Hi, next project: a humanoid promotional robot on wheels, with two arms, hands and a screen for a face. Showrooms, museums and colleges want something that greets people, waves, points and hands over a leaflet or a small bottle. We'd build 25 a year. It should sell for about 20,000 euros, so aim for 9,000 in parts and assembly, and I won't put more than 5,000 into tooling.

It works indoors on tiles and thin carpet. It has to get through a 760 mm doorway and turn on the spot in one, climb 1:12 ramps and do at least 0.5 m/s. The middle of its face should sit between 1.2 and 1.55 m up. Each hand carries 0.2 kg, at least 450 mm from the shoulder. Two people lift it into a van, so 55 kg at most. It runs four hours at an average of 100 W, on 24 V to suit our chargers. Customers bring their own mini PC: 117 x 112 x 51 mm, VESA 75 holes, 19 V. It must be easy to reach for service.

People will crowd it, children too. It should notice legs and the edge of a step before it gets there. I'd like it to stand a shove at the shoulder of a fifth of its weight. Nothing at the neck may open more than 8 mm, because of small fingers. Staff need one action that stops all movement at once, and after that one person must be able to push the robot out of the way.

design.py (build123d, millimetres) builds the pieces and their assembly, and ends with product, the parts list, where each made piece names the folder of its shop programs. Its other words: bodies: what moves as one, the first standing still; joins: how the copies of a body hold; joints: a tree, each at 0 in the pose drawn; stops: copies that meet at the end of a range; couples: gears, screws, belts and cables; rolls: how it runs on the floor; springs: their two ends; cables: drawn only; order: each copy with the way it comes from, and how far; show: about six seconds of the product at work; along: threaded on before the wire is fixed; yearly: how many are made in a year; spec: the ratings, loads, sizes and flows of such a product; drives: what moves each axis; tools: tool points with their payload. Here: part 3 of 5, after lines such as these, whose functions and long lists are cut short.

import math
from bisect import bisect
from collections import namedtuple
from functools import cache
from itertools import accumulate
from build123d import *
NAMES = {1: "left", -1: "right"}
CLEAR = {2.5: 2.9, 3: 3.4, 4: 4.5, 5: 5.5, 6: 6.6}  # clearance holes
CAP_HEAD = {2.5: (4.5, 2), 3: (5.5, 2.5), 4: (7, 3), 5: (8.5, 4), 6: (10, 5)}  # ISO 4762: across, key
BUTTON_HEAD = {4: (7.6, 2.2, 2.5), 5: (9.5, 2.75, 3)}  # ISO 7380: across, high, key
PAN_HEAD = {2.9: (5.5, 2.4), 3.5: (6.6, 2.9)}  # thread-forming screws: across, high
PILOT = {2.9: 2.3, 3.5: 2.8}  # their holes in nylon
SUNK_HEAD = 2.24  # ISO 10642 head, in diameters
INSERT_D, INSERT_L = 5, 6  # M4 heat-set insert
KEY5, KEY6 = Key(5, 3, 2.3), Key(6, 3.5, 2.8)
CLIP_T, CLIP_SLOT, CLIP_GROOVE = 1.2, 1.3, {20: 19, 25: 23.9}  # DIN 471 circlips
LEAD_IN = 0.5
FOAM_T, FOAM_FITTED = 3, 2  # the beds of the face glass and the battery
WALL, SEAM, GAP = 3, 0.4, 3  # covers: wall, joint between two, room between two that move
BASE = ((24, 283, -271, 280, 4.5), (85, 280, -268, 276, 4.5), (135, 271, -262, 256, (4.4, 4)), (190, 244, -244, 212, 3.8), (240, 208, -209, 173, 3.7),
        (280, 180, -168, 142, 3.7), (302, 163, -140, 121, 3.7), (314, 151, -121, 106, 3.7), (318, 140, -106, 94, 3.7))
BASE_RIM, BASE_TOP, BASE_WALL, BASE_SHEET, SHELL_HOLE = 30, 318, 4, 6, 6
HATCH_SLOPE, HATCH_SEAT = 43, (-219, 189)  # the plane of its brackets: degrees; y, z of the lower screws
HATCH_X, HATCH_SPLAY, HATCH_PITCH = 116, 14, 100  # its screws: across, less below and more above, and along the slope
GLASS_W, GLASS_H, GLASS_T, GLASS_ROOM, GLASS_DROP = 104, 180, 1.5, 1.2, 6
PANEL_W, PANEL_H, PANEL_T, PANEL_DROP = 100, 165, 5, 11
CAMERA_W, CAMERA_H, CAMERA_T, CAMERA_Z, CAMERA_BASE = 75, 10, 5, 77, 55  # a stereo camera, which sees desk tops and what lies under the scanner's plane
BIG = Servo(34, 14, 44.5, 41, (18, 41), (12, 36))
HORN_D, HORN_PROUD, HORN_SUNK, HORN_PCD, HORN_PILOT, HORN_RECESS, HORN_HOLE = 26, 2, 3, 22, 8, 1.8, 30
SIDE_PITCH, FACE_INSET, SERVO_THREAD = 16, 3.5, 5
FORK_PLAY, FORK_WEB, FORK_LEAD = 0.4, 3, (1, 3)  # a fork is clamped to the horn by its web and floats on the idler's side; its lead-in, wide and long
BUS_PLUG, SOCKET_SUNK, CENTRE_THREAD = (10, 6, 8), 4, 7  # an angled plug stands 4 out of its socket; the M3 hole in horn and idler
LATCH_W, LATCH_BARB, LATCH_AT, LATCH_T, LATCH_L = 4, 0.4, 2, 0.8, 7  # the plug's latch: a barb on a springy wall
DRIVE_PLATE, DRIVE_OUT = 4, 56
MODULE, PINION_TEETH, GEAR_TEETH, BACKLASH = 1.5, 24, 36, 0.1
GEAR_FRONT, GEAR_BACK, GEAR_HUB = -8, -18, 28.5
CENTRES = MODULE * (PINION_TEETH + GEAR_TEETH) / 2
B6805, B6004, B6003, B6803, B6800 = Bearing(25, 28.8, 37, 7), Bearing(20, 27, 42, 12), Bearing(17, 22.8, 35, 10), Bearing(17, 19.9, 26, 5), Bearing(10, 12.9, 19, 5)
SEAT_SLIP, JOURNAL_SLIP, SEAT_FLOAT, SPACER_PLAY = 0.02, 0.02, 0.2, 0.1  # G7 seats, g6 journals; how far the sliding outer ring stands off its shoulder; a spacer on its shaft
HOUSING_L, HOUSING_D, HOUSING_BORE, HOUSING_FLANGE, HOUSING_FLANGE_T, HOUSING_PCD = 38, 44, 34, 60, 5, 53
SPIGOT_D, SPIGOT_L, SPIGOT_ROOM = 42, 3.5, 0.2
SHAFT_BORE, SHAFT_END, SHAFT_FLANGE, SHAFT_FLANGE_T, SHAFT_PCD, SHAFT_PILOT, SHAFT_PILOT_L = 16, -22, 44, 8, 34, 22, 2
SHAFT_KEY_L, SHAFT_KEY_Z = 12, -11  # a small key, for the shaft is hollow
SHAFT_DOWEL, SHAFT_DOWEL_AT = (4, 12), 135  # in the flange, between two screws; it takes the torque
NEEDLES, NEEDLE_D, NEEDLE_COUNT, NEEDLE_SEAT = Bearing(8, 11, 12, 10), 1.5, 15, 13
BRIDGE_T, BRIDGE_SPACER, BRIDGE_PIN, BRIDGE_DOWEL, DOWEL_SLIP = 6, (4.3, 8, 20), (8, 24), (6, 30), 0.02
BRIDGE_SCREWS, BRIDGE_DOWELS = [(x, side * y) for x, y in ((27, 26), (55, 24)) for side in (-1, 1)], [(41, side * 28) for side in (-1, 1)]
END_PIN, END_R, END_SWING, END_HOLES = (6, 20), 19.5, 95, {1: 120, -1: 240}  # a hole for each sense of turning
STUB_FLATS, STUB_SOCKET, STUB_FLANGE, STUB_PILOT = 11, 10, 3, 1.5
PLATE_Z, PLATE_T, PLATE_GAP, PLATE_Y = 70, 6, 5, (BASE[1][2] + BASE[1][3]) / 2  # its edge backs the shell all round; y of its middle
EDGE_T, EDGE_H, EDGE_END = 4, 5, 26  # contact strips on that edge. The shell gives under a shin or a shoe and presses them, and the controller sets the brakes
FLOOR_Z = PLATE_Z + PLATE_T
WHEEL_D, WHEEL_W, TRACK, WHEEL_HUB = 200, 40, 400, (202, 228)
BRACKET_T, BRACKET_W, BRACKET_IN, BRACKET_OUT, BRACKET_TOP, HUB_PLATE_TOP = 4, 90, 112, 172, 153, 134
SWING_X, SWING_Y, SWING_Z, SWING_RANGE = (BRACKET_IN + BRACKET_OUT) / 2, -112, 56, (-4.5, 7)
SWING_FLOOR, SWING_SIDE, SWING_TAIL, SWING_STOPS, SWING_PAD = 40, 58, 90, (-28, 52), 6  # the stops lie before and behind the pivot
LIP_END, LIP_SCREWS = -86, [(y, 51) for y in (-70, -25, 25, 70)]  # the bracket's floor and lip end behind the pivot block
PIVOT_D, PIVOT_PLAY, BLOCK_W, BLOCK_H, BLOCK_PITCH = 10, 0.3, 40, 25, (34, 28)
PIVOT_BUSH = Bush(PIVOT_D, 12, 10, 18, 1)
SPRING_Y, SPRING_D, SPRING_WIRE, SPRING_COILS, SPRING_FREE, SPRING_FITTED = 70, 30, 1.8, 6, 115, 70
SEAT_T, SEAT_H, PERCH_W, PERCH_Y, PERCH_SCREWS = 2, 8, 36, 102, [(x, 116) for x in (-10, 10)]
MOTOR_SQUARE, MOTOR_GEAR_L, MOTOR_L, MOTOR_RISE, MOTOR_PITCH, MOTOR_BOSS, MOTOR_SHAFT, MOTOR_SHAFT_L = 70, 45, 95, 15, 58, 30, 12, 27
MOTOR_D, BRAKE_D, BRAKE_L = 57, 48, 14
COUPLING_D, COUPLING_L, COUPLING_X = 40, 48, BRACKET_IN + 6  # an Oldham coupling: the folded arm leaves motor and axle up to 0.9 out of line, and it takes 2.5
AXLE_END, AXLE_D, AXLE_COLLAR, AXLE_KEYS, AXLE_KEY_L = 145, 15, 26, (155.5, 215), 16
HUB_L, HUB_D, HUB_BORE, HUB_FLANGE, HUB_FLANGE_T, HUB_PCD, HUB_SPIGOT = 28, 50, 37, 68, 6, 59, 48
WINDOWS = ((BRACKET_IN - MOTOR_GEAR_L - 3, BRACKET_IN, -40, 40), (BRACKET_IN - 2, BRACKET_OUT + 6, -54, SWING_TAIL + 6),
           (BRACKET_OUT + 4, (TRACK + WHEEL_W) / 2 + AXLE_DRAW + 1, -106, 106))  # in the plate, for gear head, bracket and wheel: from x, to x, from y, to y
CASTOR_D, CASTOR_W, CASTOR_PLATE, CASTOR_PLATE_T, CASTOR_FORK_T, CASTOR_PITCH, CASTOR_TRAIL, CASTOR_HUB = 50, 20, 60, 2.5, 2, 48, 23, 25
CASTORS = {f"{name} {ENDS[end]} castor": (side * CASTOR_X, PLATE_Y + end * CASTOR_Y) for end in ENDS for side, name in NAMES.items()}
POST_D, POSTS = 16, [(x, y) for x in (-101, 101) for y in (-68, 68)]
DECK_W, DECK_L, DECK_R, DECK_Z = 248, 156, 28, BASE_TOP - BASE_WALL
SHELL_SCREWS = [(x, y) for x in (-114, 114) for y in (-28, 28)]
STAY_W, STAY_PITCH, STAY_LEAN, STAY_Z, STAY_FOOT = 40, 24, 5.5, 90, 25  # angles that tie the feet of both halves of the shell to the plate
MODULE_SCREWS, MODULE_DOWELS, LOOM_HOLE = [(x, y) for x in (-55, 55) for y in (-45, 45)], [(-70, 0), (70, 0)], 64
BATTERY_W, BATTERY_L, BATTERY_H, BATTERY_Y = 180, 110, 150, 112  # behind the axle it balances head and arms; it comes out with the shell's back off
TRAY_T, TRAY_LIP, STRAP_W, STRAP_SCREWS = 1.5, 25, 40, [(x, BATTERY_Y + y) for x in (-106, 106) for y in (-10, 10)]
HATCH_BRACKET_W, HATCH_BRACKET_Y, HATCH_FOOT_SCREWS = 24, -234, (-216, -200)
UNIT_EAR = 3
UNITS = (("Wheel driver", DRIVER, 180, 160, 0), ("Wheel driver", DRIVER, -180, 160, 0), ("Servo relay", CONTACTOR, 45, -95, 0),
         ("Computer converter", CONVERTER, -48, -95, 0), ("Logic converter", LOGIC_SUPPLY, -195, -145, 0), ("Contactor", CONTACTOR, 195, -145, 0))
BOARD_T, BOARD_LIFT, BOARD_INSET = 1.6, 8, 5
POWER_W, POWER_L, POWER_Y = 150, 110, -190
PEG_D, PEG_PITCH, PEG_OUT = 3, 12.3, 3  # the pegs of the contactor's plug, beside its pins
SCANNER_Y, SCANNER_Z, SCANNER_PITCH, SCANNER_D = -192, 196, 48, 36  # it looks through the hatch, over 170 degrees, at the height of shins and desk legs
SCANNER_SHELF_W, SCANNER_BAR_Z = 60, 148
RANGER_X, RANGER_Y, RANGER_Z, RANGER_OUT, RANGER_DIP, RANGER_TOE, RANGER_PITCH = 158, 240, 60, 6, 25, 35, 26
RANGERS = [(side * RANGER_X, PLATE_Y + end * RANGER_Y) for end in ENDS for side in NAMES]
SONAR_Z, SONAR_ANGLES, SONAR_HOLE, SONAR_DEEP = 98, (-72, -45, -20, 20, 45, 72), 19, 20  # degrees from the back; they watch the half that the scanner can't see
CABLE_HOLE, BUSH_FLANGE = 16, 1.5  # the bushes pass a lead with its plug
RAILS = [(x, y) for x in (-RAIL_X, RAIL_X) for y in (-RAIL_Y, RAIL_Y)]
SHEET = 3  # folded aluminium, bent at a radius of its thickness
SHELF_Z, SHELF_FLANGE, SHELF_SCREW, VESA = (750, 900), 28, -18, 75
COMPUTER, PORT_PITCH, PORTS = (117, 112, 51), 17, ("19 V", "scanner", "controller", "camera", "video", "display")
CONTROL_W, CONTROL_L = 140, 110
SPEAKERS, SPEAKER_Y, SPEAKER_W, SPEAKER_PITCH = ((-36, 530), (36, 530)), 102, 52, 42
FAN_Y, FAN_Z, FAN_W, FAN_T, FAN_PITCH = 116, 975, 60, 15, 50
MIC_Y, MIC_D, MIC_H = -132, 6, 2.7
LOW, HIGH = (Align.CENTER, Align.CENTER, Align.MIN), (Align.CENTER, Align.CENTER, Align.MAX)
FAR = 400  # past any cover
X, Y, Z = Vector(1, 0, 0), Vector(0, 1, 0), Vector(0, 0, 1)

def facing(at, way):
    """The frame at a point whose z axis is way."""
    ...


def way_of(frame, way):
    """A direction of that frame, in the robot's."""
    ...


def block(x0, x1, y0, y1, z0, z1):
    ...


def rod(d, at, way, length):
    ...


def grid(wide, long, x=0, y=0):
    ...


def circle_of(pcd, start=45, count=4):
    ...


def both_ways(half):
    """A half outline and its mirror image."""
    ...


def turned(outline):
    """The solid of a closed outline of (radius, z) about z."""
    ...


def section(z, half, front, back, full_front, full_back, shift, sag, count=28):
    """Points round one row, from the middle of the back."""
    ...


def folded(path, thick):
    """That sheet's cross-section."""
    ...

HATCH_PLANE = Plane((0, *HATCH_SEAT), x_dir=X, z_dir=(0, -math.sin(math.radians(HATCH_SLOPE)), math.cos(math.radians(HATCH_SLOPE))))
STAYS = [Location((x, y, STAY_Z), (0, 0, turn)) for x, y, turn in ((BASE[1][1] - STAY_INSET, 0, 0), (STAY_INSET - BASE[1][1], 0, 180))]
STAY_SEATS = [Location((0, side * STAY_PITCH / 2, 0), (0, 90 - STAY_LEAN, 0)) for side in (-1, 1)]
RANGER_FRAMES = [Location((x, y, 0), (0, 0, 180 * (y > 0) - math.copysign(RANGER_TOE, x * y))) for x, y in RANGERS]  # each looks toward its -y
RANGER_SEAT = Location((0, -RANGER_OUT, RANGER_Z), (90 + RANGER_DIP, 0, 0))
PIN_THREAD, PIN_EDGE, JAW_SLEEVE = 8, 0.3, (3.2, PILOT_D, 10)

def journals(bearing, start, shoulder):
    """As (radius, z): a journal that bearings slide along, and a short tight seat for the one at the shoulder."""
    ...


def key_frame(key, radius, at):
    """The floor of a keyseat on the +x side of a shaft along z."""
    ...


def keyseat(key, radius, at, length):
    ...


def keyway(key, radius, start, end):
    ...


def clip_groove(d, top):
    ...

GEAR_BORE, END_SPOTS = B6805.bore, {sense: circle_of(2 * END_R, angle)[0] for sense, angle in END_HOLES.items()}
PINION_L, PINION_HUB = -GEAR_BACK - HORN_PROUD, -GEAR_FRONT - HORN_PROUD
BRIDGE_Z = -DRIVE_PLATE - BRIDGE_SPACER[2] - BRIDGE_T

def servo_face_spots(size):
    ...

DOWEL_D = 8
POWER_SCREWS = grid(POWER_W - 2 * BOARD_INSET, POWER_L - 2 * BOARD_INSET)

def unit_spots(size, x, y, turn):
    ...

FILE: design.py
SCANNER_SCREWS = [(side * SCANNER_PITCH / 2, SCANNER_Y) for side in (-1, 1)]
MOUNT_SCREWS, STAY_FOOT_SCREWS = [(side * RANGER_PITCH / 2, 6) for side in (-1, 1)], [(9 - STAY_FOOT, side * STAY_PITCH / 2) for side in (-1, 1)]
BLOCK_SCREWS = grid(*BLOCK_PITCH, SWING_X, SWING_Y)


def plate_rim(grow, count=64):
    """Points round the plate's edge, from the middle of its back; they follow the shell's inside."""
    _, half, front, back, full = BASE[1]
    ring = section(0, half, front, back, full, full, 0, 0)
    outline = Edge.make_spline(ring, periodic=True, parameters=list(range(len(ring) + 1)))
    return [outline @ (k / count) + Z.cross(outline % (k / count)) * (BASE_WALL + PLATE_GAP - grow) for k in range(count)]


def plate_plan(grow):
    rim = plate_rim(grow)
    with BuildSketch() as plan:
        with BuildLine():
            for k in range(0, len(rim), 2):
                ThreePointArc(rim[k], rim[k + 1], rim[(k + 2) % len(rim)])
        make_face()
    return plan.sketch

def make_chassis_plate():
    mirrored = lambda spots: [(side * x, y) for x, y in spots for side in (-1, 1)]
    carried = lambda frames, spots: [tuple((frame * Pos(x, y)).position)[:2] for frame in frames for x, y in spots]
    with BuildSketch() as windows:
        for x0, x1, y0, y1 in WINDOWS:
            with Locations(*mirrored([((x0 + x1) / 2, (y0 + y1) / 2)])):
                Rectangle(x1 - x0, y1 - y0)
        fillet(windows.vertices(), 3)
    with BuildPart() as plate:
        with BuildSketch():
            add(plate_plan(0))
            add(windows.sketch, mode=Mode.SUBTRACT)
            holes = ((6, [at for x, y in CASTORS.values() for at in grid(CASTOR_PITCH, CASTOR_PITCH, x, y)]), (5, STRAP_SCREWS + mirrored([(SWING_X + x, y) for x, y in PERCH_SCREWS])),
                     (4, [at for _, *unit in UNITS for at in unit_spots(*unit)] + carried(STAYS, STAY_FOOT_SCREWS)), (3, [(x, y + POWER_Y) for x, y in POWER_SCREWS]),
                     (CLEAR[6], POSTS), (CLEAR[5], mirrored(BLOCK_SCREWS)), (CLEAR[4], mirrored([(HATCH_X, y) for y in HATCH_FOOT_SCREWS])),
                     (CLEAR[3], carried(RANGER_FRAMES, MOUNT_SCREWS)), (CABLE_HOLE, RANGERS))
            for d, spots in holes:
                with Locations(*spots):
                    Circle(d / 2, mode=Mode.SUBTRACT)
        extrude(amount=PLATE_T)
    return plate.part


AXLE_Z = WHEEL_D / 2
BRACKET_PATH = [(BRACKET_IN + BRACKET_T / 2, BRACKET_TOP), (BRACKET_IN + BRACKET_T / 2, SWING_FLOOR - BRACKET_T / 2),
                (BRACKET_OUT - 1.5 * BRACKET_T, SWING_FLOOR - BRACKET_T / 2), (BRACKET_OUT - 1.5 * BRACKET_T, SWING_SIDE)]
MOTOR_SCREWS = grid(MOTOR_PITCH, MOTOR_PITCH, 0, MOTOR_RISE)


def arm_side(top, foot):
    """The outline of a side of the arm, in y and z, with the pivot's hole. Its two pads meet the plate's underside at the ends of the swing."""
    pivot, under = Vector(SWING_Y, SWING_Z), PLATE_Z - SWING_Z
    toe, heel = ([pivot + Vector(y - math.copysign(k, y), under).rotate(Axis.Z, -angle) for k in (0, SWING_PAD)] for y, angle in zip(SWING_STOPS, SWING_RANGE))
    edge = BRACKET_W / 2
    with BuildSketch() as side:
        Polygon((toe[0].X, foot), (SWING_TAIL, foot), (SWING_TAIL, SWING_SIDE), (edge, SWING_SIDE), (edge, top), (-edge, top), (-edge, SWING_SIDE),
                *heel, pivot + Vector(0, under - 3), *toe[::-1], align=None)
        fillet(side.vertices().filter_by(lambda v: abs(v.Y - SWING_SIDE) < 0.01), 5)
        with Locations(pivot):
            Circle(PIVOT_D / 2, mode=Mode.SUBTRACT)
    return side.sketch


def make_drive_bracket(hand):
    with BuildPart() as bracket:
        extrude(Plane.XZ * folded(BRACKET_PATH, BRACKET_T), amount=FAR, both=True)
        extrude(Plane.YZ * arm_side(BRACKET_TOP, SWING_FLOOR - BRACKET_T), amount=FAR, dir=X, mode=Mode.INTERSECT)
        add(block(BRACKET_IN + BRACKET_T, FAR, -FAR, LIP_END, 0, FAR), mode=Mode.SUBTRACT)
        add(block(0, FAR, -FAR, LIP_END, 0, SWING_FLOOR + BRACKET_T + 1), mode=Mode.SUBTRACT)
        with BuildSketch(Plane((BRACKET_IN, 0, AXLE_Z), x_dir=Y, z_dir=X)):  # the motor drops into this notch
            with Locations((0, MOTOR_SQUARE / 2)):
                SlotCenterToCenter(MOTOR_SQUARE, MOTOR_BOSS + 0.4, rotation=90)
            with Locations(*MOTOR_SCREWS):
                Circle(CLEAR[5] / 2)
        extrude(amount=BRACKET_T, mode=Mode.SUBTRACT)
        with Locations(*[facing((BRACKET_OUT - BRACKET_T, y, z), X) for y, z in LIP_SCREWS]):
            Hole(5 / 2, BRACKET_T)
        with Locations((SWING_X, SPRING_Y, SWING_FLOOR)):
            Hole(4 / 2, BRACKET_T)
        if hand < 0:
            mirror(about=Plane.YZ, mode=Mode.REPLACE)
    return bracket.part


def make_hub_plate():
    """Lies in x and y as the arm does in y and z."""
    with BuildPart() as plate:
        with BuildSketch():
            add(arm_side(HUB_PLATE_TOP, SWING_FLOOR))
            with Locations(*LIP_SCREWS):
                Circle(CLEAR[5] / 2, mode=Mode.SUBTRACT)
            with Locations((0, AXLE_Z)):
                Circle((HUB_SPIGOT + SPIGOT_ROOM) / 2, mode=Mode.SUBTRACT)
                with Locations(*circle_of(HUB_PCD)):
                    Circle(4 / 2, mode=Mode.SUBTRACT)
                with Locations(*MOTOR_SCREWS[::2]):  # ways for the driver
                    Circle(4.25, mode=Mode.SUBTRACT)
        extrude(amount=BRACKET_T)
    return plate.part


BLOCK_L, BLOCK_THREAD = BRACKET_OUT - BRACKET_IN - 2 * (BRACKET_T + PIVOT_BUSH.thick + PIVOT_PLAY), 13


def make_pivot_block():
    """Its top face lies at z = 0."""
    with BuildPart() as bar:
        Box(BLOCK_L, BLOCK_W, BLOCK_H, align=HIGH)
        with Locations(*grid(*BLOCK_PITCH)):
            Hole(5 / 2, BLOCK_THREAD)
        with Locations(*[facing((side * BLOCK_L / 2, 0, SWING_Z - PLATE_Z), X * side) for side in (-1, 1)]):
            CounterSinkHole(PIVOT_BUSH.outside / 2, PIVOT_BUSH.outside / 2 + LEAD_IN, BLOCK_L, 90)
    return bar.part


PERCH_Z = SWING_FLOOR + 2 * SEAT_T + SPRING_FITTED
PERCH_PATH = [(SPRING_Y - PERCH_W / 2, PERCH_Z + BRACKET_T / 2), (PERCH_Y, PERCH_Z + BRACKET_T / 2), (PERCH_Y, FLOOR_Z + BRACKET_T / 2), (PERCH_SCREWS[0][1] + 12, FLOOR_Z + BRACKET_T / 2)]


def make_spring_perch():
    with BuildPart() as perch:
        extrude(Plane.YZ * folded(PERCH_PATH, BRACKET_T), amount=PERCH_W / 2, both=True)
        with Locations((0, SPRING_Y, PERCH_Z)):
            Hole(4 / 2, BRACKET_T)
        with Locations(*[(x, y, FLOOR_Z) for x, y in PERCH_SCREWS]):
            Hole(CLEAR[5] / 2, BRACKET_T)
    return perch.part


def make_spring_seat():
    r = SPRING_D / 2 - SPRING_WIRE - 0.4
    with BuildPart() as seat:
        add(turned([(CLEAR[4] / 2, 0), (SPRING_D / 2 + 1, 0), (SPRING_D / 2 + 1, SEAT_T), (r, SEAT_T), (r, SEAT_H - 2), (r - 2, SEAT_H), (CLEAR[4] / 2, SEAT_H)]))
    return seat.part


def make_wheel_spring():
    return make_ring(SPRING_D - 2 * SPRING_WIRE, SPRING_D, SPRING_FITTED)


def stay_path():
    lean, foot = math.radians(STAY_LEAN), FLOOR_Z + BRACKET_T / 2 - STAY_Z
    wall = lambda z: (-BRACKET_T / 2 / math.cos(lean) - z * math.tan(lean), z)
    return [(-STAY_FOOT, foot), wall(foot), wall(6)]


def make_shell_stay():
    with BuildPart() as stay:
        extrude(Plane.XZ * folded(stay_path(), BRACKET_T), amount=STAY_W / 2, both=True)
        with Locations(*[(x, y, FLOOR_Z - STAY_Z) for x, y in STAY_FOOT_SCREWS]):
            Hole(CLEAR[4] / 2, BRACKET_T)
        with Locations(*STAY_SEATS):
            Hole(4 / 2, BRACKET_T + 1)
    return stay.part


AXLE_TIP, AXLE_THREAD, AXLE_STEP = WHEEL_HUB[1] - 0.5, 18, BRACKET_OUT - 4
AXLE_OUTLINE = [(AXLE_D / 2 - LEAD_IN, AXLE_END), (AXLE_D / 2, AXLE_END + LEAD_IN), (AXLE_D / 2, AXLE_STEP), *journals(B6004, AXLE_STEP, BRACKET_OUT + HUB_L),
                (AXLE_COLLAR / 2, BRACKET_OUT + HUB_L), (AXLE_COLLAR / 2, WHEEL_HUB[0]),
                (B6004.bore / 2, WHEEL_HUB[0]), (B6004.bore / 2, AXLE_TIP - LEAD_IN), (B6004.bore / 2 - LEAD_IN, AXLE_TIP)]
AXLE_SPACER = (B6004.bore + SPACER_PLAY, AXLE_COLLAR, HUB_L - 2 * B6004.width)
AXLE_KEYSEATS = list(zip((KEY5, KEY6), (AXLE_D / 2, B6004.bore / 2), AXLE_KEYS))


def make_axle():
    """Its z is the distance from the robot's middle."""
    with BuildPart() as axle:
        add(turned([(0, AXLE_END), *AXLE_OUTLINE, (0, AXLE_TIP)]))
        add(clip_groove(B6004.bore, BRACKET_OUT), mode=Mode.SUBTRACT)
        for seat in AXLE_KEYSEATS:
            add(keyseat(*seat, AXLE_KEY_L), mode=Mode.SUBTRACT)
        with Locations((0, 0, AXLE_TIP)):
            Hole(6 / 2, AXLE_THREAD)
    return axle.part


def make_axle_spacer():
    return make_ring(*AXLE_SPACER)


POST_L, POST_THREAD = DECK_Z - PLATE_T - FLOOR_Z, 16


def make_post():
    with BuildPart() as post:
        Cylinder(POST_D / 2, POST_L, align=LOW)
        chamfer(post.edges().filter_by(GeomType.CIRCLE), LEAD_IN)
        with Locations((0, 0, 0), (0, 0, POST_L)):
            Hole(6 / 2, POST_THREAD)
    return post.part


def make_deck():
    """Its top face lies at z = 0."""
    with BuildPart() as deck:
        with BuildSketch():
            RectangleRounded(DECK_W, DECK_L, DECK_R)
            Circle(LOOM_HOLE / 2 + 1, mode=Mode.SUBTRACT)
            for spots, d in ((RAILS, 11), (MODULE_SCREWS, 6), (MODULE_DOWELS, DOWEL_D), (SHELL_SCREWS, 5)):
                with Locations(*spots):
                    Circle(d / 2, mode=Mode.SUBTRACT)
        extrude(amount=-PLATE_T)
        with Locations(*POSTS):
            CounterSinkHole(CLEAR[6] / 2, SUNK_HEAD * 3, PLATE_T, 90)
    return deck.part


TRAY_PATH = [(side * (BATTERY_L / 2 + TRAY_T), z) for side, z in ((-1, TRAY_LIP), (-1, TRAY_T / 2), (1, TRAY_T / 2), (1, TRAY_LIP))]
STRAP_END = STRAP_SCREWS[-1][0] + 10
STRAP_PATH = both_ways([(BATTERY_W / 2 + TRAY_T, BATTERY_H + FOAM_FITTED + TRAY_T / 2), (BATTERY_W / 2 + TRAY_T, TRAY_T / 2), (STRAP_END, TRAY_T / 2)])
STRAP_SPOTS = [(x, y - BATTERY_Y) for x, y in STRAP_SCREWS]


def make_battery_tray():
    with BuildPart() as tray:
        extrude(Plane.YZ * folded(TRAY_PATH, TRAY_T), amount=BATTERY_W / 2 - 4, both=True)
        with BuildSketch():  # ears under the strap's feet
            RectangleRounded(2 * STRAP_END, STRAP_W, 3)
        extrude(amount=TRAY_T)
        with Locations(*STRAP_SPOTS):
            Hole(CLEAR[5] / 2)
    return tray.part


def make_battery_strap():
    with BuildPart() as strap:
        extrude(Plane.XZ * folded(STRAP_PATH, TRAY_T), amount=STRAP_W / 2, both=True)
        with Locations(*STRAP_SPOTS):
            Hole(CLEAR[5] / 2)
    return strap.part


def make_battery_pad():
    with BuildPart() as pad:
        with BuildSketch():
            RectangleRounded(BATTERY_W - 20, STRAP_W, 4)
        extrude(amount=FOAM_T)
    return pad.part


def hatch_bracket_path():
    on_slope = lambda along: (HATCH_PLANE.location * Pos(0, along, -BRACKET_T / 2)).position
    corner = (HATCH_BRACKET_Y - on_slope(0).Y) / math.cos(math.radians(HATCH_SLOPE))
    foot = FLOOR_Z + BRACKET_T / 2
    return [(HATCH_FOOT_SCREWS[1] + 10, foot), (HATCH_BRACKET_Y, foot), *[(p.Y, p.Z) for p in map(on_slope, (corner, HATCH_PITCH + 9))]]


def make_hatch_bracket():
    """The same on both sides: of each pair of holes in its slope, one is used."""
    with BuildPart() as bracket:
        extrude(Plane.YZ * folded(hatch_bracket_path(), BRACKET_T), amount=HATCH_BRACKET_W / 2, both=True)
        with BuildSketch(HATCH_PLANE):
            with GridLocations(0, HATCH_PITCH, 1, 2, align=(Align.CENTER, Align.MIN)):
                SlotCenterToCenter(2 * HATCH_SPLAY, 18)
        extrude(amount=-BRACKET_T)
        with Locations(*[(0, y, FLOOR_Z) for y in HATCH_FOOT_SCREWS], facing((0, HATCH_BRACKET_Y, SCANNER_BAR_Z), Y)):
            Hole(4 / 2, BRACKET_T)
        with Locations(*[HATCH_PLANE.location * Pos(x, y) for x, y in grid(2 * HATCH_SPLAY, HATCH_PITCH, 0, HATCH_PITCH / 2)]):
            Hole(4 / 2, BRACKET_T)
    return bracket.part


SCANNER_BAR_Y, SCANNER_KNEE = HATCH_BRACKET_Y - BRACKET_T / 2, 22
SCANNER_PATH = [(SCANNER_BAR_Y - SHEET / 2 + y, z) for y, z in ((0, SCANNER_BAR_Z - 10), (0, SCANNER_Z - SHEET / 2 - SCANNER_KNEE), (SCANNER_KNEE, SCANNER_Z - SHEET / 2))]
SCANNER_PATH.append((SCANNER_Y + SCANNER_D / 2 + 2, SCANNER_Z - SHEET / 2))


def make_scanner_mount():
    """A shelf on a bar that joins the hatch's brackets."""
    bar = Plane((0, SCANNER_BAR_Y, SCANNER_BAR_Z), x_dir=X, z_dir=-Y)
    with BuildPart() as mount:
        extrude(Plane.YZ * folded(SCANNER_PATH, SHEET), amount=SCANNER_SHELF_W / 2, both=True)
        with BuildSketch(bar):
            SlotCenterToCenter(2 * HATCH_X, 20)
            with GridLocations(2 * HATCH_X, 0, 2, 1):
                Circle(CLEAR[4] / 2, mode=Mode.SUBTRACT)
        extrude(amount=SHEET)
        with Locations(*[(x, y, SCANNER_Z) for x, y in SCANNER_SCREWS]):
            Hole(3 / 2, SHEET)
    return mount.part


def make_sensor_mount():
    """A wedge under the plate; the sensor's lead rises between its cheeks."""
    slope, wide, foot, back = math.tan(math.radians(RANGER_DIP)), RANGER_PITCH + 10, RANGER_Z - 9, 12
    with BuildPart() as mount:
        with BuildSketch(Plane.YZ):
            Polygon(((RANGER_Z - foot) * slope - RANGER_OUT, foot), (back, foot), (back, PLATE_Z), ((RANGER_Z - PLATE_Z) * slope - RANGER_OUT, PLATE_Z), align=None)
        extrude(amount=wide / 2, both=True)
        add(block(-CABLE_HOLE / 2, CABLE_HOLE / 2, -FAR, back - WALL, foot + WALL, PLATE_Z), mode=Mode.SUBTRACT)
        with Locations(*[(x, y, PLATE_Z) for x, y in MOUNT_SCREWS], *[RANGER_SEAT * Pos(x, 0) for x, _ in MOUNT_SCREWS]):
            Hole(PILOT[2.9] / 2, 8)
    return mount.part


def bare_board(wide, long):
    with BuildPart() as board:
        with BuildSketch():
            RectangleRounded(wide, long, 3)
            with GridLocations(wide - 2 * BOARD_INSET, long - 2 * BOARD_INSET, 2, 2):
                Circle(1.6, mode=Mode.SUBTRACT)
        extrude(amount=BOARD_T)
    return board.part


def make_power_board():
    x, y = POWER_PLUGS["contactor"]
    with BuildPart() as board:
        add(bare_board(POWER_W, POWER_L))
        with Locations((x + PEG_OUT, y, BOARD_T)), GridLocations(0, PEG_PITCH, 1, 2):
            Hole(PEG_D / 2)
    return board.part


def make_controller_board():
    return bare_board(CONTROL_W, CONTROL_L)


# ======== Bought parts

def servo_side_frames(size):
    return [facing((x, side * size.width / 2, (k * SIDE_PITCH - size.depth) / 2), Y * side) for x in size.sides for side in (-1, 1) for k in (-1, 1)]


def make_servo_case(size):
    with BuildPart() as case:
        with BuildSketch() as outline:
            with Locations(((size.tail - size.nose) / 2, 0)):
                Rectangle(size.nose + size.tail, size.width)
            chamfer(outline.vertices().group_by(Axis.X)[0], 4)
            Circle(HORN_PILOT / 2 + 0.05, mode=Mode.SUBTRACT)
        extrude(amount=-size.depth)
        with Locations((0, 0, 0), (0, 0, -size.depth)):
            Hole(HORN_D / 2 + 0.2, HORN_SUNK)
        with Locations(*servo_face_spots(size), *servo_side_frames(size)):
            Hole(2.5 / 2, SERVO_THREAD)
        with Locations(*[(0, side * size.width / 2, -size.depth / 2) for side in (-1, 1)]):  # a keyed bus socket in each side
            Box(BUS_PLUG[0], 2 * SOCKET_SUNK, BUS_PLUG[1], mode=Mode.SUBTRACT)
        with Locations(*[(0, side * (size.width / 2 - SOCKET_SUNK + LATCH_AT / 2), -size.depth / 2) for side in (-1, 1)]):  # the latch's catch
            Box(LATCH_W + 1, LATCH_AT, BUS_PLUG[1] + 2 * LATCH_BARB, mode=Mode.SUBTRACT)
    return case.part


def make_servo_output(size):
    """Horn and idler."""
    with BuildPart() as output:
        Cylinder(HORN_PILOT / 2, size.depth, align=HIGH)
        with Locations(Pos(0, 0, HORN_PROUD), Location((0, 0, -size.depth - HORN_PROUD), (180, 0, 0))):
            Cylinder(HORN_D / 2, HORN_PROUD + HORN_SUNK - 0.1, align=HIGH)
            Hole(HORN_PILOT / 2, HORN_RECESS)
            Hole(3 / 2, CENTRE_THREAD)
            with Locations(*circle_of(HORN_PCD)):
                Hole(2.5 / 2, HORN_PROUD + HORN_SUNK)
    return output.part


def make_bus_plug():
    with BuildPart() as plug:
        Box(*BUS_PLUG, align=LOW)
        chamfer(plug.faces().filter_by(Axis.Z).edges(), LEAD_IN)
        face = BUS_PLUG[1] / 2
        add(block(-FAR, FAR, face - LATCH_T, face - LATCH_T - 2 * LATCH_BARB, 0, LATCH_L), mode=Mode.SUBTRACT)
        with BuildSketch(Plane.YZ):
            Polygon((face, LEAD_IN), (face + LATCH_BARB, LATCH_AT), (face, LATCH_AT), align=None)
        extrude(amount=LATCH_W / 2, both=True)
    return plug.part


def make_ring(bore, outside, thick):
    with BuildPart() as ring:
        with BuildSketch():
            Circle(outside / 2)
            Circle(bore / 2, mode=Mode.SUBTRACT)
        extrude(amount=thick)
    return ring.part


def make_inner_ring(size):
    return make_ring(size.bore, size.ring, size.width)


def make_outer_ring(size):
    """With its balls and shields."""
    with BuildPart() as ring:
        add(make_ring(size.ring + 0.1, size.outside, size.width))
        with Locations((0, 0, 0), (0, 0, size.width)):
            Hole((size.outside - (size.ring - size.bore)) / 2, 0.3)
    return ring.part


def make_flanged_ring(size, flange):
    """An outer ring whose flange lies at z = 0."""
    with BuildPart() as ring:
        add(make_outer_ring(size))
        add(make_ring(size.outside, *flange))
    return ring.part


def make_needle_cup():
    wall = (NEEDLES.outside - NEEDLES.ring) / 2
    with BuildPart() as cup:
        add(make_ring(NEEDLES.bore + 0.6, NEEDLES.outside, NEEDLES.width))
        fillet(cup.edges().filter_by(GeomType.CIRCLE).group_by(SortBy.RADIUS)[-1], 0.8 * wall)
        add(rod(NEEDLES.ring, (0, 0, wall), Z, NEEDLES.width - 2 * wall), mode=Mode.SUBTRACT)
    return cup.part


def make_needles():
    """With their cage."""
    middle = (NEEDLES.bore + NEEDLE_D) / 2
    with BuildPart() as needles:
        with Locations((0, 0, NEEDLES.width / 2)):
            Cylinder(middle + 0.25 * NEEDLE_D, NEEDLES.width - 1.2)
            Hole(middle - 0.2 * NEEDLE_D, NEEDLES.width)
            with PolarLocations(middle, NEEDLE_COUNT):
                Cylinder(NEEDLE_D / 2 - 0.01, NEEDLES.width - 2.2)
    return needles.part


def hex_socket(key, top, deep):
    with BuildPart() as socket:
        with BuildSketch(Plane.XY.offset(top)):
            RegularPolygon(key / 2, 6, major_radius=False)
        extrude(amount=-deep)
    return socket.part


def shank(d, length):
    return [(d / 2, 0.12 * d - length), (0.38 * d, -length), (0, -length)]


def make_cap_screw(d, length):
    across, key = CAP_HEAD[d]
    with BuildPart() as screw:
        add(turned([(0, d), (across / 2 - 0.08 * d, d), (across / 2, 0.9 * d), (across / 2, 0), (d / 2, 0), *shank(d, length)]))
        add(hex_socket(key, d, 0.55 * d), mode=Mode.SUBTRACT)
    return screw.part


def make_button_screw(d, length):
    across, high, key = BUTTON_HEAD[d]
    with BuildPart() as screw:
        with BuildSketch(Plane.XZ):
            with BuildLine():
                Polyline((across / 2, 0.15 * high), (across / 2, 0), (d / 2, 0), *shank(d, length), (0, high), (0.62 * key, high))
                RadiusArc((0.62 * key, high), (across / 2, 0.15 * high), 0.6 * across)
            make_face()
        revolve(axis=Axis.Z)
        add(hex_socket(key, high, 0.6 * high), mode=Mode.SUBTRACT)
    return screw.part


def make_sunk_screw(d, length):
    with BuildPart() as screw:
        add(turned([(0, 0), (SUNK_HEAD * d / 2, 0), (d / 2, (1 - SUNK_HEAD) * d / 2), *shank(d, length)]))
        add(hex_socket(2 * d / 3, 0, 0.42 * d), mode=Mode.SUBTRACT)
    return screw.part


def make_set_screw(d, length):
    with BuildPart() as screw:
        add(turned([(0, 0), (d / 2, 0), *shank(d, length)]))
        add(hex_socket(d / 2, 0, 0.6 * d), mode=Mode.SUBTRACT)
    return screw.part


def make_tapping_screw(d, length):
    across, high = PAN_HEAD[d]
    with BuildPart() as screw:
        add(turned([(0, high), (0.33 * across, high), (across / 2, 0.55 * high), (across / 2, 0), (d / 2, 0), (d / 2, 0.8 * d - length), (0.1 * d, -length), (0, -length)]))
        with Locations((0, 0, high)):
            Box(0.55 * across, 0.6, high, mode=Mode.SUBTRACT)
            Box(0.6, 0.55 * across, high, mode=Mode.SUBTRACT)
    return screw.part


def make_nut(d, flats, high):
    with BuildPart() as nut:
        with BuildSketch():
            RegularPolygon(flats / 2, 6, major_radius=False)
            Circle(d / 2, mode=Mode.SUBTRACT)
        extrude(amount=high)
    return nut.part


def make_insert():
    with BuildPart() as insert:
        Cylinder(INSERT_D / 2, INSERT_L, align=HIGH)
        Hole(4 / 2)
    return insert.part


def make_lock_nut():
    with BuildPart() as nut:
        add(make_nut(8, 13, 6.8))
        add(turned([(4, 6.8), (6.1, 6.8), (5.2, 9.2), (4, 9.2)]))
    return nut.part


PIVOT_L, PIVOT_THREAD = BRACKET_OUT - BRACKET_IN, 13


def make_shoulder_screw():
    r = PIVOT_D / 2 - 0.015
    with BuildPart() as screw:
        add(turned([(0, 7), (7.4, 7), (8, 6.4), (8, 0), (r, 0), (r, LEAD_IN - PIVOT_L), (r - LEAD_IN, -PIVOT_L), (4, -PIVOT_L), *shank(8, PIVOT_L + PIVOT_THREAD)]))
        add(hex_socket(5, 7, 4), mode=Mode.SUBTRACT)
    return screw.part


def make_plain_bush(size):
    """Its flange seats at z = 0."""
    (_, outside, long, flange, thick), r = size, size.bore / 2 + 0.02
    with BuildPart() as bush:
        add(turned([(r, thick), (flange / 2, thick), (flange / 2, 0), (outside / 2, 0), (outside / 2, thick - long + 0.8), (outside / 2 - 0.3, thick - long), (r, thick - long)]))
    return bush.part


def make_cable_bush(hole, long):
    with BuildPart() as bush:
        add(make_ring(hole - 3, hole + 3, BUSH_FLANGE))
        add(make_ring(hole - 3, hole + 0.1, long).moved(Pos(0, 0, -long)))
    return bush.part


def make_dowel(d, length):
    with BuildPart() as dowel:
        Cylinder(d / 2, length, align=LOW)
        chamfer(dowel.edges().filter_by(GeomType.CIRCLE), 0.1 * d)
    return dowel.part


def make_key(key, length):
    with BuildPart() as bar:
        with BuildSketch():
            SlotOverall(length, key.width)
        extrude(amount=key.width)
    return bar.part


def make_circlip(d):
    inner, wide, lug, gap = CLIP_GROOVE[d] / 2, 0.12 * d, 0.18 * d, 4
    with BuildPart() as clip:
        with BuildSketch():
            with Locations((0, 0.2 * wide)):
                Circle(inner + 0.8 * wide)  # it thins toward its lugs
            with Locations((0, -inner)):
                Rectangle(3 * gap, 2 * lug)
            Circle(inner + lug, mode=Mode.INTERSECT)
            Circle(inner, mode=Mode.SUBTRACT)
            Rectangle(gap, d, align=(Align.CENTER, Align.MAX), mode=Mode.SUBTRACT)
            with Locations(*[(x, -math.sqrt((inner + lug / 2) ** 2 - gap ** 2)) for x in (-gap, gap)]):
                Circle(0.9, mode=Mode.SUBTRACT)
        extrude(amount=CLIP_T)
    return clip.part


FLANGE_NUT_H = 4.6


def make_flange_nut():
    with BuildPart() as nut:
        add(make_nut(4, 7, FLANGE_NUT_H))
        add(turned([(2, 0), (5, 0), (5, 0.8), (3.4, 1.5), (2, 1.5)]))
    return nut.part


def make_motor_case():
    """The shaft leaves along z; the body lies toward +y of it."""
    with BuildPart() as case:
        with BuildSketch():
            with Locations((0, MOTOR_RISE)):
                RectangleRounded(MOTOR_SQUARE, MOTOR_SQUARE, 4)
        extrude(amount=-MOTOR_GEAR_L)
        with Locations((0, MOTOR_RISE)):
            Cylinder(MOTOR_D / 2, MOTOR_L, align=HIGH)
            Cylinder(BRAKE_D / 2, MOTOR_L + BRAKE_L, align=HIGH)
        Cylinder(MOTOR_BOSS / 2, 2.5, align=LOW)
        Hole(MOTOR_SHAFT / 2 + 0.03, MOTOR_GEAR_L - 10)
        with Locations(*MOTOR_SCREWS):
            Hole(5 / 2, 12)
    return case.part


def make_motor_shaft():
    with BuildPart() as shaft:
        with Locations((0, 0, MOTOR_SHAFT_L)):
            Cylinder(MOTOR_SHAFT / 2, MOTOR_SHAFT_L + MOTOR_GEAR_L - 10.1, align=HIGH)
        add(block(0, MOTOR_SHAFT / 2 + 1.5, -2, 2, MOTOR_SHAFT_L - 19, MOTOR_SHAFT_L - 1))  # its key
    return shaft.part


COUPLING_HUB = 22
COUPLING_SCREWS = ((MOTOR_SHAFT / 2, 9), (AXLE_D / 2, COUPLING_L - 9))  # shaft's radius, z


def make_coupling():
    with BuildPart() as coupling:
        Cylinder(COUPLING_D / 2, COUPLING_L, align=LOW)
        with Locations((0, 0, COUPLING_L / 2)):
            add(make_ring(COUPLING_D - 2, COUPLING_D + 2, 12).moved(Pos(0, 0, -6)), mode=Mode.SUBTRACT)
        for (radius, z), key, start in zip(COUPLING_SCREWS, (KEY5._replace(width=4), KEY5), (0, COUPLING_L - COUPLING_HUB)):
            add(rod(2 * radius + 0.04, (0, 0, start), Z, COUPLING_HUB), mode=Mode.SUBTRACT)
            add(keyway(key, radius, start, start + COUPLING_HUB), mode=Mode.SUBTRACT)
            add(rod(5, (0, 0, z), Y, COUPLING_D), mode=Mode.SUBTRACT)
    return coupling.part


TYRE_T = 14


def make_wheel_centre():
    """Dished, so that the bearing housing reaches into it. Its z is the distance from the robot's middle."""
    near, far, rim, (web, end) = TRACK / 2 - WHEEL_W / 2, TRACK / 2 + WHEEL_W / 2, WHEEL_D / 2 - TYRE_T, WHEEL_HUB
    with BuildPart() as centre:
        add(turned([(B6004.bore / 2 + 0.02, web), (rim - 5, web), (rim - 4, near), (rim, near), (rim, far), (rim - 4, far), (rim - 5, web + 6), (20, web + 6), (18, end), (B6004.bore / 2 + 0.02, end)]))
        add(keyway(KEY6, B6004.bore / 2, web, end), mode=Mode.SUBTRACT)
        with Locations(*circle_of(92)):  # a driver reaches the housing's screws through these
            Hole(22, TRACK)
    return centre.part


def make_tyre():
    with BuildPart() as tyre:
        with BuildSketch(Plane.XZ) as tread:
            with Locations((WHEEL_D / 2 - TYRE_T / 2, TRACK / 2)):
                Rectangle(TYRE_T, WHEEL_W)
            fillet(tread.vertices().group_by(Axis.X)[-1], 8)
        revolve(axis=Axis.Z)
    return tyre.part


CASTOR_AXLE, CASTOR_RACE, CASTOR_CROWN = (-CASTOR_TRAIL, 0, CASTOR_D / 2 - PLATE_Z), 40, -10


def make_castor_plate():
    with BuildPart() as plate:
        with BuildSketch():
            RectangleRounded(CASTOR_PLATE, CASTOR_PLATE, 5)
            with GridLocations(CASTOR_PITCH, CASTOR_PITCH, 2, 2):
                Circle(3.1, mode=Mode.SUBTRACT)
        extrude(amount=-CASTOR_PLATE_T)
        add(turned([(0, -CASTOR_PLATE_T), (14.4, -CASTOR_PLATE_T), (18.4, -5.8), (4, -5.8), (4, -12.2), (5.8, -12.2), (3.6, -14), (0, -14)]))  # upper race and king pin
    return plate.part


def make_castor_fork():
    with BuildPart() as fork:
        with BuildSketch(Plane.YZ):
            with Locations((0, CASTOR_CROWN - PLATE_Z)):
                RectangleRounded(CASTOR_HUB + 2 * CASTOR_FORK_T, 2 * PLATE_Z, 5)
                RectangleRounded(CASTOR_HUB, 2 * PLATE_Z - 2 * CASTOR_FORK_T, 3, mode=Mode.SUBTRACT)
        extrude(amount=CASTOR_D, both=True)
        with BuildSketch(Plane.XZ):
            with Locations(CASTOR_AXLE[::2]):
                Circle(7.8)
            with Locations((0, CASTOR_CROWN - 4)):
                Rectangle(CASTOR_RACE, 8)
            make_hull()
        extrude(amount=CASTOR_D, both=True, mode=Mode.INTERSECT)
        with Locations((0, 0, CASTOR_CROWN)):
            Cone(CASTOR_RACE / 2, 18.4, 4, align=LOW)
            Hole(4.1, 8)
        with Locations(facing(CASTOR_AXLE, Y)):
            Cylinder(3, CASTOR_HUB + 10)
    return fork.part


def make_castor_wheel():
    with BuildPart() as wheel:
        with Locations(facing(CASTOR_AXLE, Y)):
            Cylinder(CASTOR_D / 2, CASTOR_W)
            fillet(wheel.edges().filter_by(GeomType.CIRCLE), 3)
            Cylinder(7.4, CASTOR_HUB - 0.4)
            Hole(3.1)
    return wheel.part


BATTERY_POLES, POLE_H = ((70, -38), (-70, -38)), 8  # plus, minus


def make_battery():
    with BuildPart() as battery:
        Box(BATTERY_W, BATTERY_L, BATTERY_H, align=LOW)
        fillet(battery.edges(), 3)
        with Locations(*[(x, y, BATTERY_H) for x, y in BATTERY_POLES]):
            Cylinder(7, POLE_H, align=LOW)
    return battery.part


def make_unit(size, fins):
    """A cased module; its terminals lie in the recess on its -y side."""
    with BuildPart() as unit:
        with BuildSketch():
            SlotCenterToCenter(size.pitch, 12)
            with GridLocations(size.pitch, 0, 2, 1):
                Circle(CLEAR[4] / 2, mode=Mode.SUBTRACT)
        extrude(amount=UNIT_EAR)
        Box(size.long, size.wide, size.high, align=LOW)
        with Locations((0, -size.wide / 2, size.high)):
            Box(size.long - 8, 20, 16, mode=Mode.SUBTRACT)
        if fins:
            with Locations((0, 7, size.high)):
                with GridLocations(size.long / (fins + 1), 0, fins, 1):
                    Box(4, size.wide - 12, 10, mode=Mode.SUBTRACT)
    return unit.part


def make_computer():
    wide, long, high = COMPUTER
    with BuildPart() as computer:
        with BuildSketch():
            RectangleRounded(wide, long, 10)
        extrude(amount=high)
        with Locations(*grid(VESA, VESA)):
            Hole(4 / 2, 8)
        with Locations((0, -long / 2, high / 2)):  # supply, HDMI and USB sockets
            with GridLocations(PORT_PITCH, 0, len(PORTS), 1):
                Box(13, 12, 8, mode=Mode.SUBTRACT)
    return computer.part


SCANNER_BASE, SCANNER_H = 10, 34


def make_scanner():
    with BuildPart() as scanner:
        with BuildSketch():
            RectangleRounded(SCANNER_D + 2, SCANNER_D + 2, 5)
        extrude(amount=SCANNER_BASE)
        with BuildSketch():
            SlotCenterToCenter(SCANNER_PITCH, 8)
            with GridLocations(SCANNER_PITCH, 0, 2, 1):
                Circle(CLEAR[3] / 2, mode=Mode.SUBTRACT)
        extrude(amount=4)
        Cylinder(SCANNER_D / 2, SCANNER_H, align=LOW)
    return scanner.part


def make_ranger():
    with BuildPart() as ranger:
        with BuildSketch():
            SlotCenterToCenter(RANGER_PITCH, 10)
            with GridLocations(RANGER_PITCH, 0, 2, 1):
                Circle(CLEAR[3] / 2, mode=Mode.SUBTRACT)
        extrude(amount=3)
        Box(18, 18, 12, align=LOW)
        with Locations((-4, 0, 12), (4, 0, 12)):  # sender and receiver
            Hole(2.5, 1)
    return ranger.part


def make_sonar():
    """Its flange seats on the shell at z = 0."""
    r = SONAR_HOLE / 2
    with BuildPart() as sonar:
        add(turned([(0, 1), (7.5, 1), (7.5, 1.5), (r + 1, 1.5), (r + 2, 0), (r + 0.2, 0), (r + 0.2, -6), (r - 0.5, -7), (r - 0.5, -SONAR_DEEP), (0, -SONAR_DEEP)]))
    return sonar.part


def make_contact_strip():
    """As it lies along the plate's rear edge."""
    with BuildPart() as strip:
        with BuildSketch():
            add(plate_plan(EDGE_T))
            add(plate_plan(0), mode=Mode.SUBTRACT)
            split(bisect_by=Plane((0, PLATE_Y + EDGE_END, 0), z_dir=Y))
        extrude(amount=EDGE_H)
    return strip.part


def make_face_glass():
    with BuildPart() as glass:
        with BuildSketch():
            with Locations((0, -GLASS_DROP)):
                RectangleRounded(GLASS_W, GLASS_H, 4)
        extrude(amount=-GLASS_T)
    return glass.part


def make_display_panel():
    with BuildPart() as panel:
        with Locations((0, -PANEL_DROP, -GLASS_T)):
            Box(PANEL_W, PANEL_H, PANEL_T, align=HIGH)
            Box(70, 56, PANEL_T + 9, align=HIGH)  # its HDMI driver
    return panel.part

def make_camera():
    with BuildPart() as camera:
        Box(CAMERA_W, CAMERA_H, CAMERA_T, align=HIGH)
        with GridLocations(CAMERA_BASE / 2, 0, 3, 1):  # two lenses, and a projector between them
            Hole(2.5, 0.8)
    return camera.part


def make_microphone():
    with BuildPart() as capsule:
        Cylinder(MIC_D / 2, MIC_H, align=LOW)
    return capsule.part


SPEAKER_FLANGE, SPEAKER_DEEP = 2.5, 30


def make_speaker():
    """The sound leaves toward -z."""
    with BuildPart() as speaker:
        with BuildSketch():
            RectangleRounded(SPEAKER_W, SPEAKER_W, 5)
            with GridLocations(SPEAKER_PITCH, SPEAKER_PITCH, 2, 2):
                Circle(CLEAR[3] / 2, mode=Mode.SUBTRACT)
        extrude(amount=SPEAKER_FLANGE)
        add(turned([(0, 0), (24, 0), (17, 16), (18, 16), (18, SPEAKER_DEEP), (0, SPEAKER_DEEP)]))
        Cone(21, 6, 10, align=LOW, mode=Mode.SUBTRACT)
    return speaker.part


def make_fan():
    with BuildPart() as fan:
        with BuildSketch():
            RectangleRounded(FAN_W, FAN_W, 4)
            Circle(FAN_W / 2 - 1.5, mode=Mode.SUBTRACT)
            Circle(FAN_W / 5)
            with PolarLocations(FAN_W / 3, 7):
                Rectangle(FAN_W / 3 + 2, 1.2, rotation=20)
            Rectangle(FAN_W, FAN_W, mode=Mode.INTERSECT)
            with GridLocations(FAN_PITCH, FAN_PITCH, 2, 2):
                Circle(2.15, mode=Mode.SUBTRACT)
        extrude(amount=FAN_T)
    return fan.part


STOP_NECK, STOP_DEEP, STOP_TRAVEL = 13, 47, 5


def make_stop_body():
    with BuildPart() as body:
        add(turned([(0, -STOP_NECK), (11, -STOP_NECK), (11, 0), (14.75, 0), (14.75, 10), (13.75, 11), (9.1, 11), (9.1, 4), (0, 4)]))
    return body.part


def make_stop_head():
    with BuildPart() as head:
        with Locations((0, 0, 20)):
            Cylinder(20, 19, align=LOW)
        fillet(head.edges().group_by(Axis.Z)[-1], 9)
        with Locations((0, 0, 4 + STOP_TRAVEL)):
            Cylinder(9, 12, align=LOW)
    return head.part


def make_stop_contacts():
    with BuildPart() as contacts:
        with Locations((0, 0, -STOP_NECK)):
            Box(29.5, 29.5, 6, align=HIGH)
            Box(20, 38, STOP_DEEP - STOP_NECK, align=HIGH)
    return contacts.part


RELEASE_THREAD, RELEASE_DEEP, RELEASE_TRAVEL, RELEASE_PANEL, RELEASE_NUT = 15, 33, 2.5, 2, 3


def make_release_body():
    """Its head seats on the panel at z = 0."""
    with BuildPart() as body:
        add(turned([(0, -26), (7, -26), (7, -RELEASE_THREAD), (8, -RELEASE_THREAD), (8, 0), (9, 0), (9, 1.2), (8.2, 2), (6.1, 2), (6.1, -0.6 - RELEASE_TRAVEL), (0, -0.6 - RELEASE_TRAVEL)]))
        with Locations((0, 0, -RELEASE_DEEP)):
            with GridLocations(4, 0, 3, 1):
                Box(0.5, 2.8, 7, align=LOW)
    return body.part


def make_release_head():
    with BuildPart() as head:
        add(turned([(0, -0.5), (6, -0.5), (6, 2.1), (5.8, 2.3), (0, 2.3)]))
    return head.part


def make_release_nut():
    with BuildPart() as nut:
        with BuildSketch(Plane.XY.offset(-RELEASE_PANEL)):
            RegularPolygon(9, 6, major_radius=False)
            Circle(8.04, mode=Mode.SUBTRACT)
        extrude(amount=-RELEASE_NUT)
    return nut.part


SOCKET_DEEP = 12


def make_charge_socket():
    """Its flange lies behind the panel, at z = 0."""
    with BuildPart() as socket:
        add(turned([(0, -7.5), (8, -7.5), (8, -2.5), (9.5, -2.5), (9.5, 0), (8, 0), (8, 11.5), (6.6, 11.5), (6.6, 1), (0, 1)]))
        with Locations((0, 0, -SOCKET_DEEP)):
            with PolarLocations(3.8, 3):
                Cylinder(1, SOCKET_DEEP + 9, align=LOW)
    return socket.part


SWITCH_BUSH, SWITCH_DEEP = 12, 24


def make_switch():
    """Its case lies behind the panel, at z = 0."""
    with BuildPart() as switch:
        Box(29, 19, SWITCH_DEEP - 4, align=HIGH)
        with GridLocations(10, 0, 2, 1):
            Box(0.8, 6.3, SWITCH_DEEP, align=HIGH)
        Cylinder(6, SWITCH_BUSH, align=LOW)
        Cylinder(2.5, SWITCH_BUSH + 12, align=LOW)
    return switch.part


def make_switch_boot():
    """The rubber boot with its nut."""
    thread = SWITCH_BUSH - WALL + 0.5
    with BuildPart() as boot:
        add(turned([(6, 0), (9, 0), (9, 6), (7.5, thread), (5, 14), (5, 22), (3, 24), (0, 24), (0, 22), (2.7, 22), (2.7, thread), (6, thread)]))
    return boot.part


# ======== Where each copy lies, what it moves with, and how it gets there

places, bodies = {}, {"frame": []}
joins, joints, stops, springs, couples, drives, tools, order = ([] for _ in range(8))
SCREW_KINDS = {"Cap": "ISO4762 M", "Button": "ISO7380 M", "Sunk": "ISO10642 M", "Set": "ISO4026 M", "Tapping": "TAPPING "}
screw_pieces = {}


def put(piece, at, body="frame"):
    places.setdefault(piece, []).append(at)
    name = f"{piece}-{len(places[piece])}"
    bodies.setdefault(body, []).append(name)
    return name


def step(steps, names, way=None, travel=0):
    steps.append({"put": [names] if isinstance(names, str) else list(names), **({"from": way, "travel": travel} if travel else {})})
    return names


def fit(steps, piece, at, body="frame", way=Z, travel=0):
    """One copy, which comes from the side way of its own frame."""
    return step(steps, put(piece, at, body), way_of(at, way), travel)


def group(steps, name, inner, way, travel):
    steps.append({"group": name, "steps": inner})
    step(steps, "@" + name, way, travel)


def screws(steps, kind, d, length, seats, body="frame", sunk=0):
    """Screws whose heads bear at these frames; all come the same way, through a hollow that is sunk deep."""
    piece = f"{kind} screw {'M' * (kind != 'Tapping')}{d}x{length}"
    screw_pieces[piece] = {"bought": f"{SCREW_KINDS[kind]}{d}x{length}", "finish": "stainless steel" if kind == "Button" else "zinc steel" if kind == "Tapping" else "blackened steel"}
    return step(steps, [put(piece, at, body) for at in seats], way_of(seats[0], Z), length + 4 + sunk)


def on(frame, spots, z=0, under=False):
    """Seats on the frame's plane at height z, facing up or down."""
    return [frame * Location((x, y, z), (180 * under, 0, 0)) for x, y in spots]


def behind(frame, spots, y):
    """Seats at x and z of the frame, facing its back."""
    return [frame * facing((x, y, z), Y) for x, z in spots]


def hinge(name, parent, frame, axis, limits=None):
    joints.append({"name": name, "type": "hinge", "on": parent, "moves": name, "at": frame.position, "axis": way_of(frame, axis), **({"range": limits} if limits else {})})


def bearing(steps, size, at, fixed, turning, way, travel):
    return step(steps, [put(f"Bearing {size} outer ring", at, fixed), put(f"Bearing {size} inner ring", at, turning)], way_of(at, way), travel)


SERVO_RATINGS = {"Shoulder servo": (10.6, 180), "Arm servo": (7.3, 300), "Small servo": (1.5, 340)}  # stall N m, degrees a second
SERVO_AMPS = {"Shoulder servo": 2.2, "Arm servo": 2.1, "Small servo": 0.7}  # stalled, at 24 V
LASTING = 0.4  # of the stall torque, in gestures with the arms hanging between them; each servo cuts out when hot. The joints' speeds are those of a hanging, empty arm


def servo(steps, kind, joint, at, horn, fixed, turning, way=Z, travel=0, ratio=1, speed=90):
    """A servo whose case lies at the first frame and whose horn is turned to the second."""
    pair = step(steps, [put(f"{kind} case", at, fixed), put(f"{kind} horn", horn, turning)], way_of(at, way), travel)
    peak = SERVO_RATINGS[kind][0] * (ratio * 0.95 if ratio > 1 else 1)
    drives.append({"joint": joint, "by": pair, "rated": round(LASTING * peak, 1), "peak": round(peak, 1), "speed": speed, "brake": False})
    return pair


def horn_face(horn, size, end):
    """The outer face of the horn (end 1) or of the idler (-1)."""
    return horn * (Pos(0, 0, HORN_PROUD) if end > 0 else Location((0, 0, -size.depth - HORN_PROUD), (180, 0, 0)))


def horn_cap(steps, horn, end, body):
    face, web = horn_face(horn, BIG, end), FORK_WEB * (end > 0)
    step(steps, put("Horn cap", face * Location((0, 0, web + STUB_FLANGE), (180, 0, 0)) if web else face, body), way_of(face, Z), 14)
    screws(steps, "Cap", 2.5, 10 if web else 6, on(face, circle_of(HORN_PCD), web + STUB_FLANGE), body, 6)


def horn_sleeve(steps, piece, horn, size, end, body):
    """A journal that is screwed into the recess of horn or idler."""
    recess = horn_face(horn, size, end) * Pos(0, 0, -HORN_RECESS)
    fit(steps, piece, recess, body, travel=18)
    screws(steps, "Cap", 3, 14, [recess * Pos(0, 0, JAW_SLEEVE[2])], body)


def pinned(steps, piece, at, body, pin, pin_at, way):
    """A piece that gets a dowel pressed into it from the side way of its frame."""
    name = fit(steps, piece, at, body)
    joins.append([fit(steps, "Dowel {}x{}".format(*pin), at * pin_at, body, way, pin[1]), name, "press"])
    return name


def bush(steps, plate, frame, spots, piece="Cable bush"):
    joins.extend([name, plate, "press"] for name in step(steps, [put(piece, at) for at in on(frame, spots)], way_of(frame, Z), 15))


def geared_drive(joint, plate, leads, frame, turn, kind, size, limits, sense, speed):
    """The steps that build a hollow-shaft drive on its plate; turn is the shaft's angle, sense the joint's direction along z."""
    steps, ratio, pinion = [], GEAR_TEETH / PINION_TEETH, joint + " pinion"
    shaft, seat = frame * Rot(0, 0, turn), frame * Location((CENTRES, 0, 0), (180, 0, 0))
    horn = seat * Rot(0, 0, turn * ratio + 180 / PINION_TEETH)
    base = fit(steps, plate, frame)
    joins.extend([fit(steps, "Dowel {}x{}".format(*BRIDGE_DOWEL), at, way=-Z, travel=10), base, "press"] for at in on(frame, BRIDGE_DOWELS, -BRIDGE_DOWEL[1]))
    bush(steps, base, frame, [(leads[0], side * leads[1]) for side in (-1, 1)])
    housing = fit(steps, "Drive housing", frame, travel=10)
    screws(steps, "Cap", 4, 10, on(frame, circle_of(HOUSING_PCD), HOUSING_FLANGE_T))
    joins.append([bearing(steps, 6805, frame * Pos(0, 0, -SPIGOT_L), "frame", joint, -Z, 12)[0], housing, "press"])
    bench = []
    spindle = pinned(bench, "Hollow shaft", shaft, joint, SHAFT_DOWEL, Pos(*circle_of(SHAFT_PCD, SHAFT_DOWEL_AT)[0], DRIVE_OUT - SHAFT_FLANGE_T), Z)
    joins.append([bearing(bench, 6805, frame * Pos(0, 0, HOUSING_L - B6805.width), "frame", joint, -Z, 70)[1], spindle, "press"])
    fit(bench, "Shaft spacer", frame * Pos(0, 0, B6805.width - SPIGOT_L), joint, -Z, 60)
    group(steps, joint + " shaft", bench, way_of(frame, Z), 70)
    fit(steps, "Key 5x12", shaft * key_frame(KEY5, B6805.bore / 2, SHAFT_KEY_Z).location, joint, travel=10)
    bench = []
    gear = pinned(bench, "Gear", shaft, joint, END_PIN, Pos(*END_SPOTS[sense], GEAR_FRONT - END_PIN[1]), -Z)
    group(steps, joint + " gear", bench, way_of(frame, -Z), 25)
    joins.append([fit(steps, "Circlip 25", shaft * Pos(0, 0, GEAR_BACK - CLIP_T), joint, -Z, 8), spindle, "snap"])
    servo(steps, kind, joint, seat, horn, "frame", pinion, -Z, 60, ratio, speed)
    bench, inside = [], horn * Pos(0, 0, HORN_PROUD + PINION_L - NEEDLES.width - LEAD_IN)
    small = fit(bench, "Pinion", horn * Pos(0, 0, HORN_PROUD), pinion)
    cup, _ = step(bench, [put("Needle bearing cup", inside, pinion), put("Needle bearing needles", inside)], way_of(horn, Z), 15)
    joins.append([cup, small, "press"])
    group(steps, pinion + " with its bearing", bench, way_of(horn, Z), 25)
    screws(steps, "Cap", 2.5, 20, on(horn, circle_of(HORN_PCD), HORN_PROUD + PINION_L), pinion)
    step(steps, [put("Bridge spacer", at) for at in on(frame, BRIDGE_SCREWS, BRIDGE_Z + BRIDGE_T)], way_of(frame, -Z), 15)
    bench = []
    bridge = fit(bench, "Bridge", frame * Pos(0, 0, BRIDGE_Z))
    joins.append([fit(bench, "Pinion pin", frame * Pos(CENTRES, 0, BRIDGE_Z), travel=10), bridge, "press"])
    group(steps, joint + " bridge", bench, way_of(frame, -Z), 25)
    screws(steps, "Cap", 4, 30, on(frame, BRIDGE_SCREWS, BRIDGE_Z, under=True))
    screws(steps, "Cap", 2.5, 8, on(seat, servo_face_spots(size), DRIVE_PLATE), sunk=-BRIDGE_Z)  # last: the servo floats until the pinion on its pin has lined it up
    hinge(joint, "frame", frame, Z * sense, limits)
    hinge(pinion, "frame", seat, Z * -sense)
    couples.append({"follows": pinion, "drive": joint, "ratio": -ratio, "between": [small, gear]})
    return steps


HERE = Location()


def build_swing(side, plate):
    """The trailing arm of one wheel, on its pivot and spring."""
    name = NAMES[side] + " swing"
    hub = facing((side * SWING_X, SWING_Y, SWING_Z), X * side)
    steps = []
    pivot = fit(steps, "Pivot block", Pos(side * SWING_X, SWING_Y, PLATE_Z))
    for way in (-1, 1):
        joins.append([fit(steps, "Pivot bush", facing(hub.position + X * way * BLOCK_L / 2, X * way), travel=12), pivot, "press"])
    group(order, name + " pivot", steps, -Z, 20)
    screws(order, "Cap", 5, 16, on(HERE, [(side * x, y) for x, y in BLOCK_SCREWS], FLOOR_Z))
    steps, seat = [], Pos(side * SWING_X, SPRING_Y, SWING_FLOOR)
    bracket = fit(steps, "Drive bracket " + NAMES[side], HERE, name)
    fit(steps, "Hub plate", Plane.YZ.offset(side * (BRACKET_OUT - BRACKET_T / 2) - BRACKET_T / 2).location, name, Z * side, 10)
    screws(steps, "Cap", 5, 10, [facing((side * BRACKET_OUT, y, z), X * side) for y, z in LIP_SCREWS], name)
    fit(steps, "Spring seat", seat, name, travel=10)
    screws(steps, "Cap", 4, 12, [seat * Pos(0, 0, SEAT_H)], name)
    group(order, name + " arm", steps, -Z, 125)
    fit(order, "Pivot screw", hub * Pos(0, 0, PIVOT_L / 2), name, travel=80)
    fit(order, "Lock nut M8", hub * Location((0, 0, -PIVOT_L / 2), (180, 0, 0)), name, travel=16)
    spring = fit(order, "Wheel spring", seat * Pos(0, 0, SEAT_T), travel=60)
    steps, top = [], Location((side * SWING_X, SPRING_Y, PERCH_Z), (180, 0, 0))
    fit(steps, "Spring perch", Pos(side * SWING_X, 0, 0))
    fit(steps, "Spring seat", top, travel=10)
    screws(steps, "Cap", 4, 12, [top * Pos(0, 0, SEAT_H)])
    group(order, name + " perch", steps, Z, 60)
    screws(order, "Cap", 5, 10, on(Pos(side * SWING_X, 0, 0), PERCH_SCREWS, FLOOR_Z + BRACKET_T))
    hinge(name, "frame", Pos(hub.position), X, list(SWING_RANGE))
    stops.extend({"joint": name, "at": end, "between": [bracket, plate]} for end in SWING_RANGE)
    springs.append({"copy": spring, "from": [name, seat.position + Z * SEAT_T], "to": ["frame", top.position - Z * SEAT_T]})
    return name
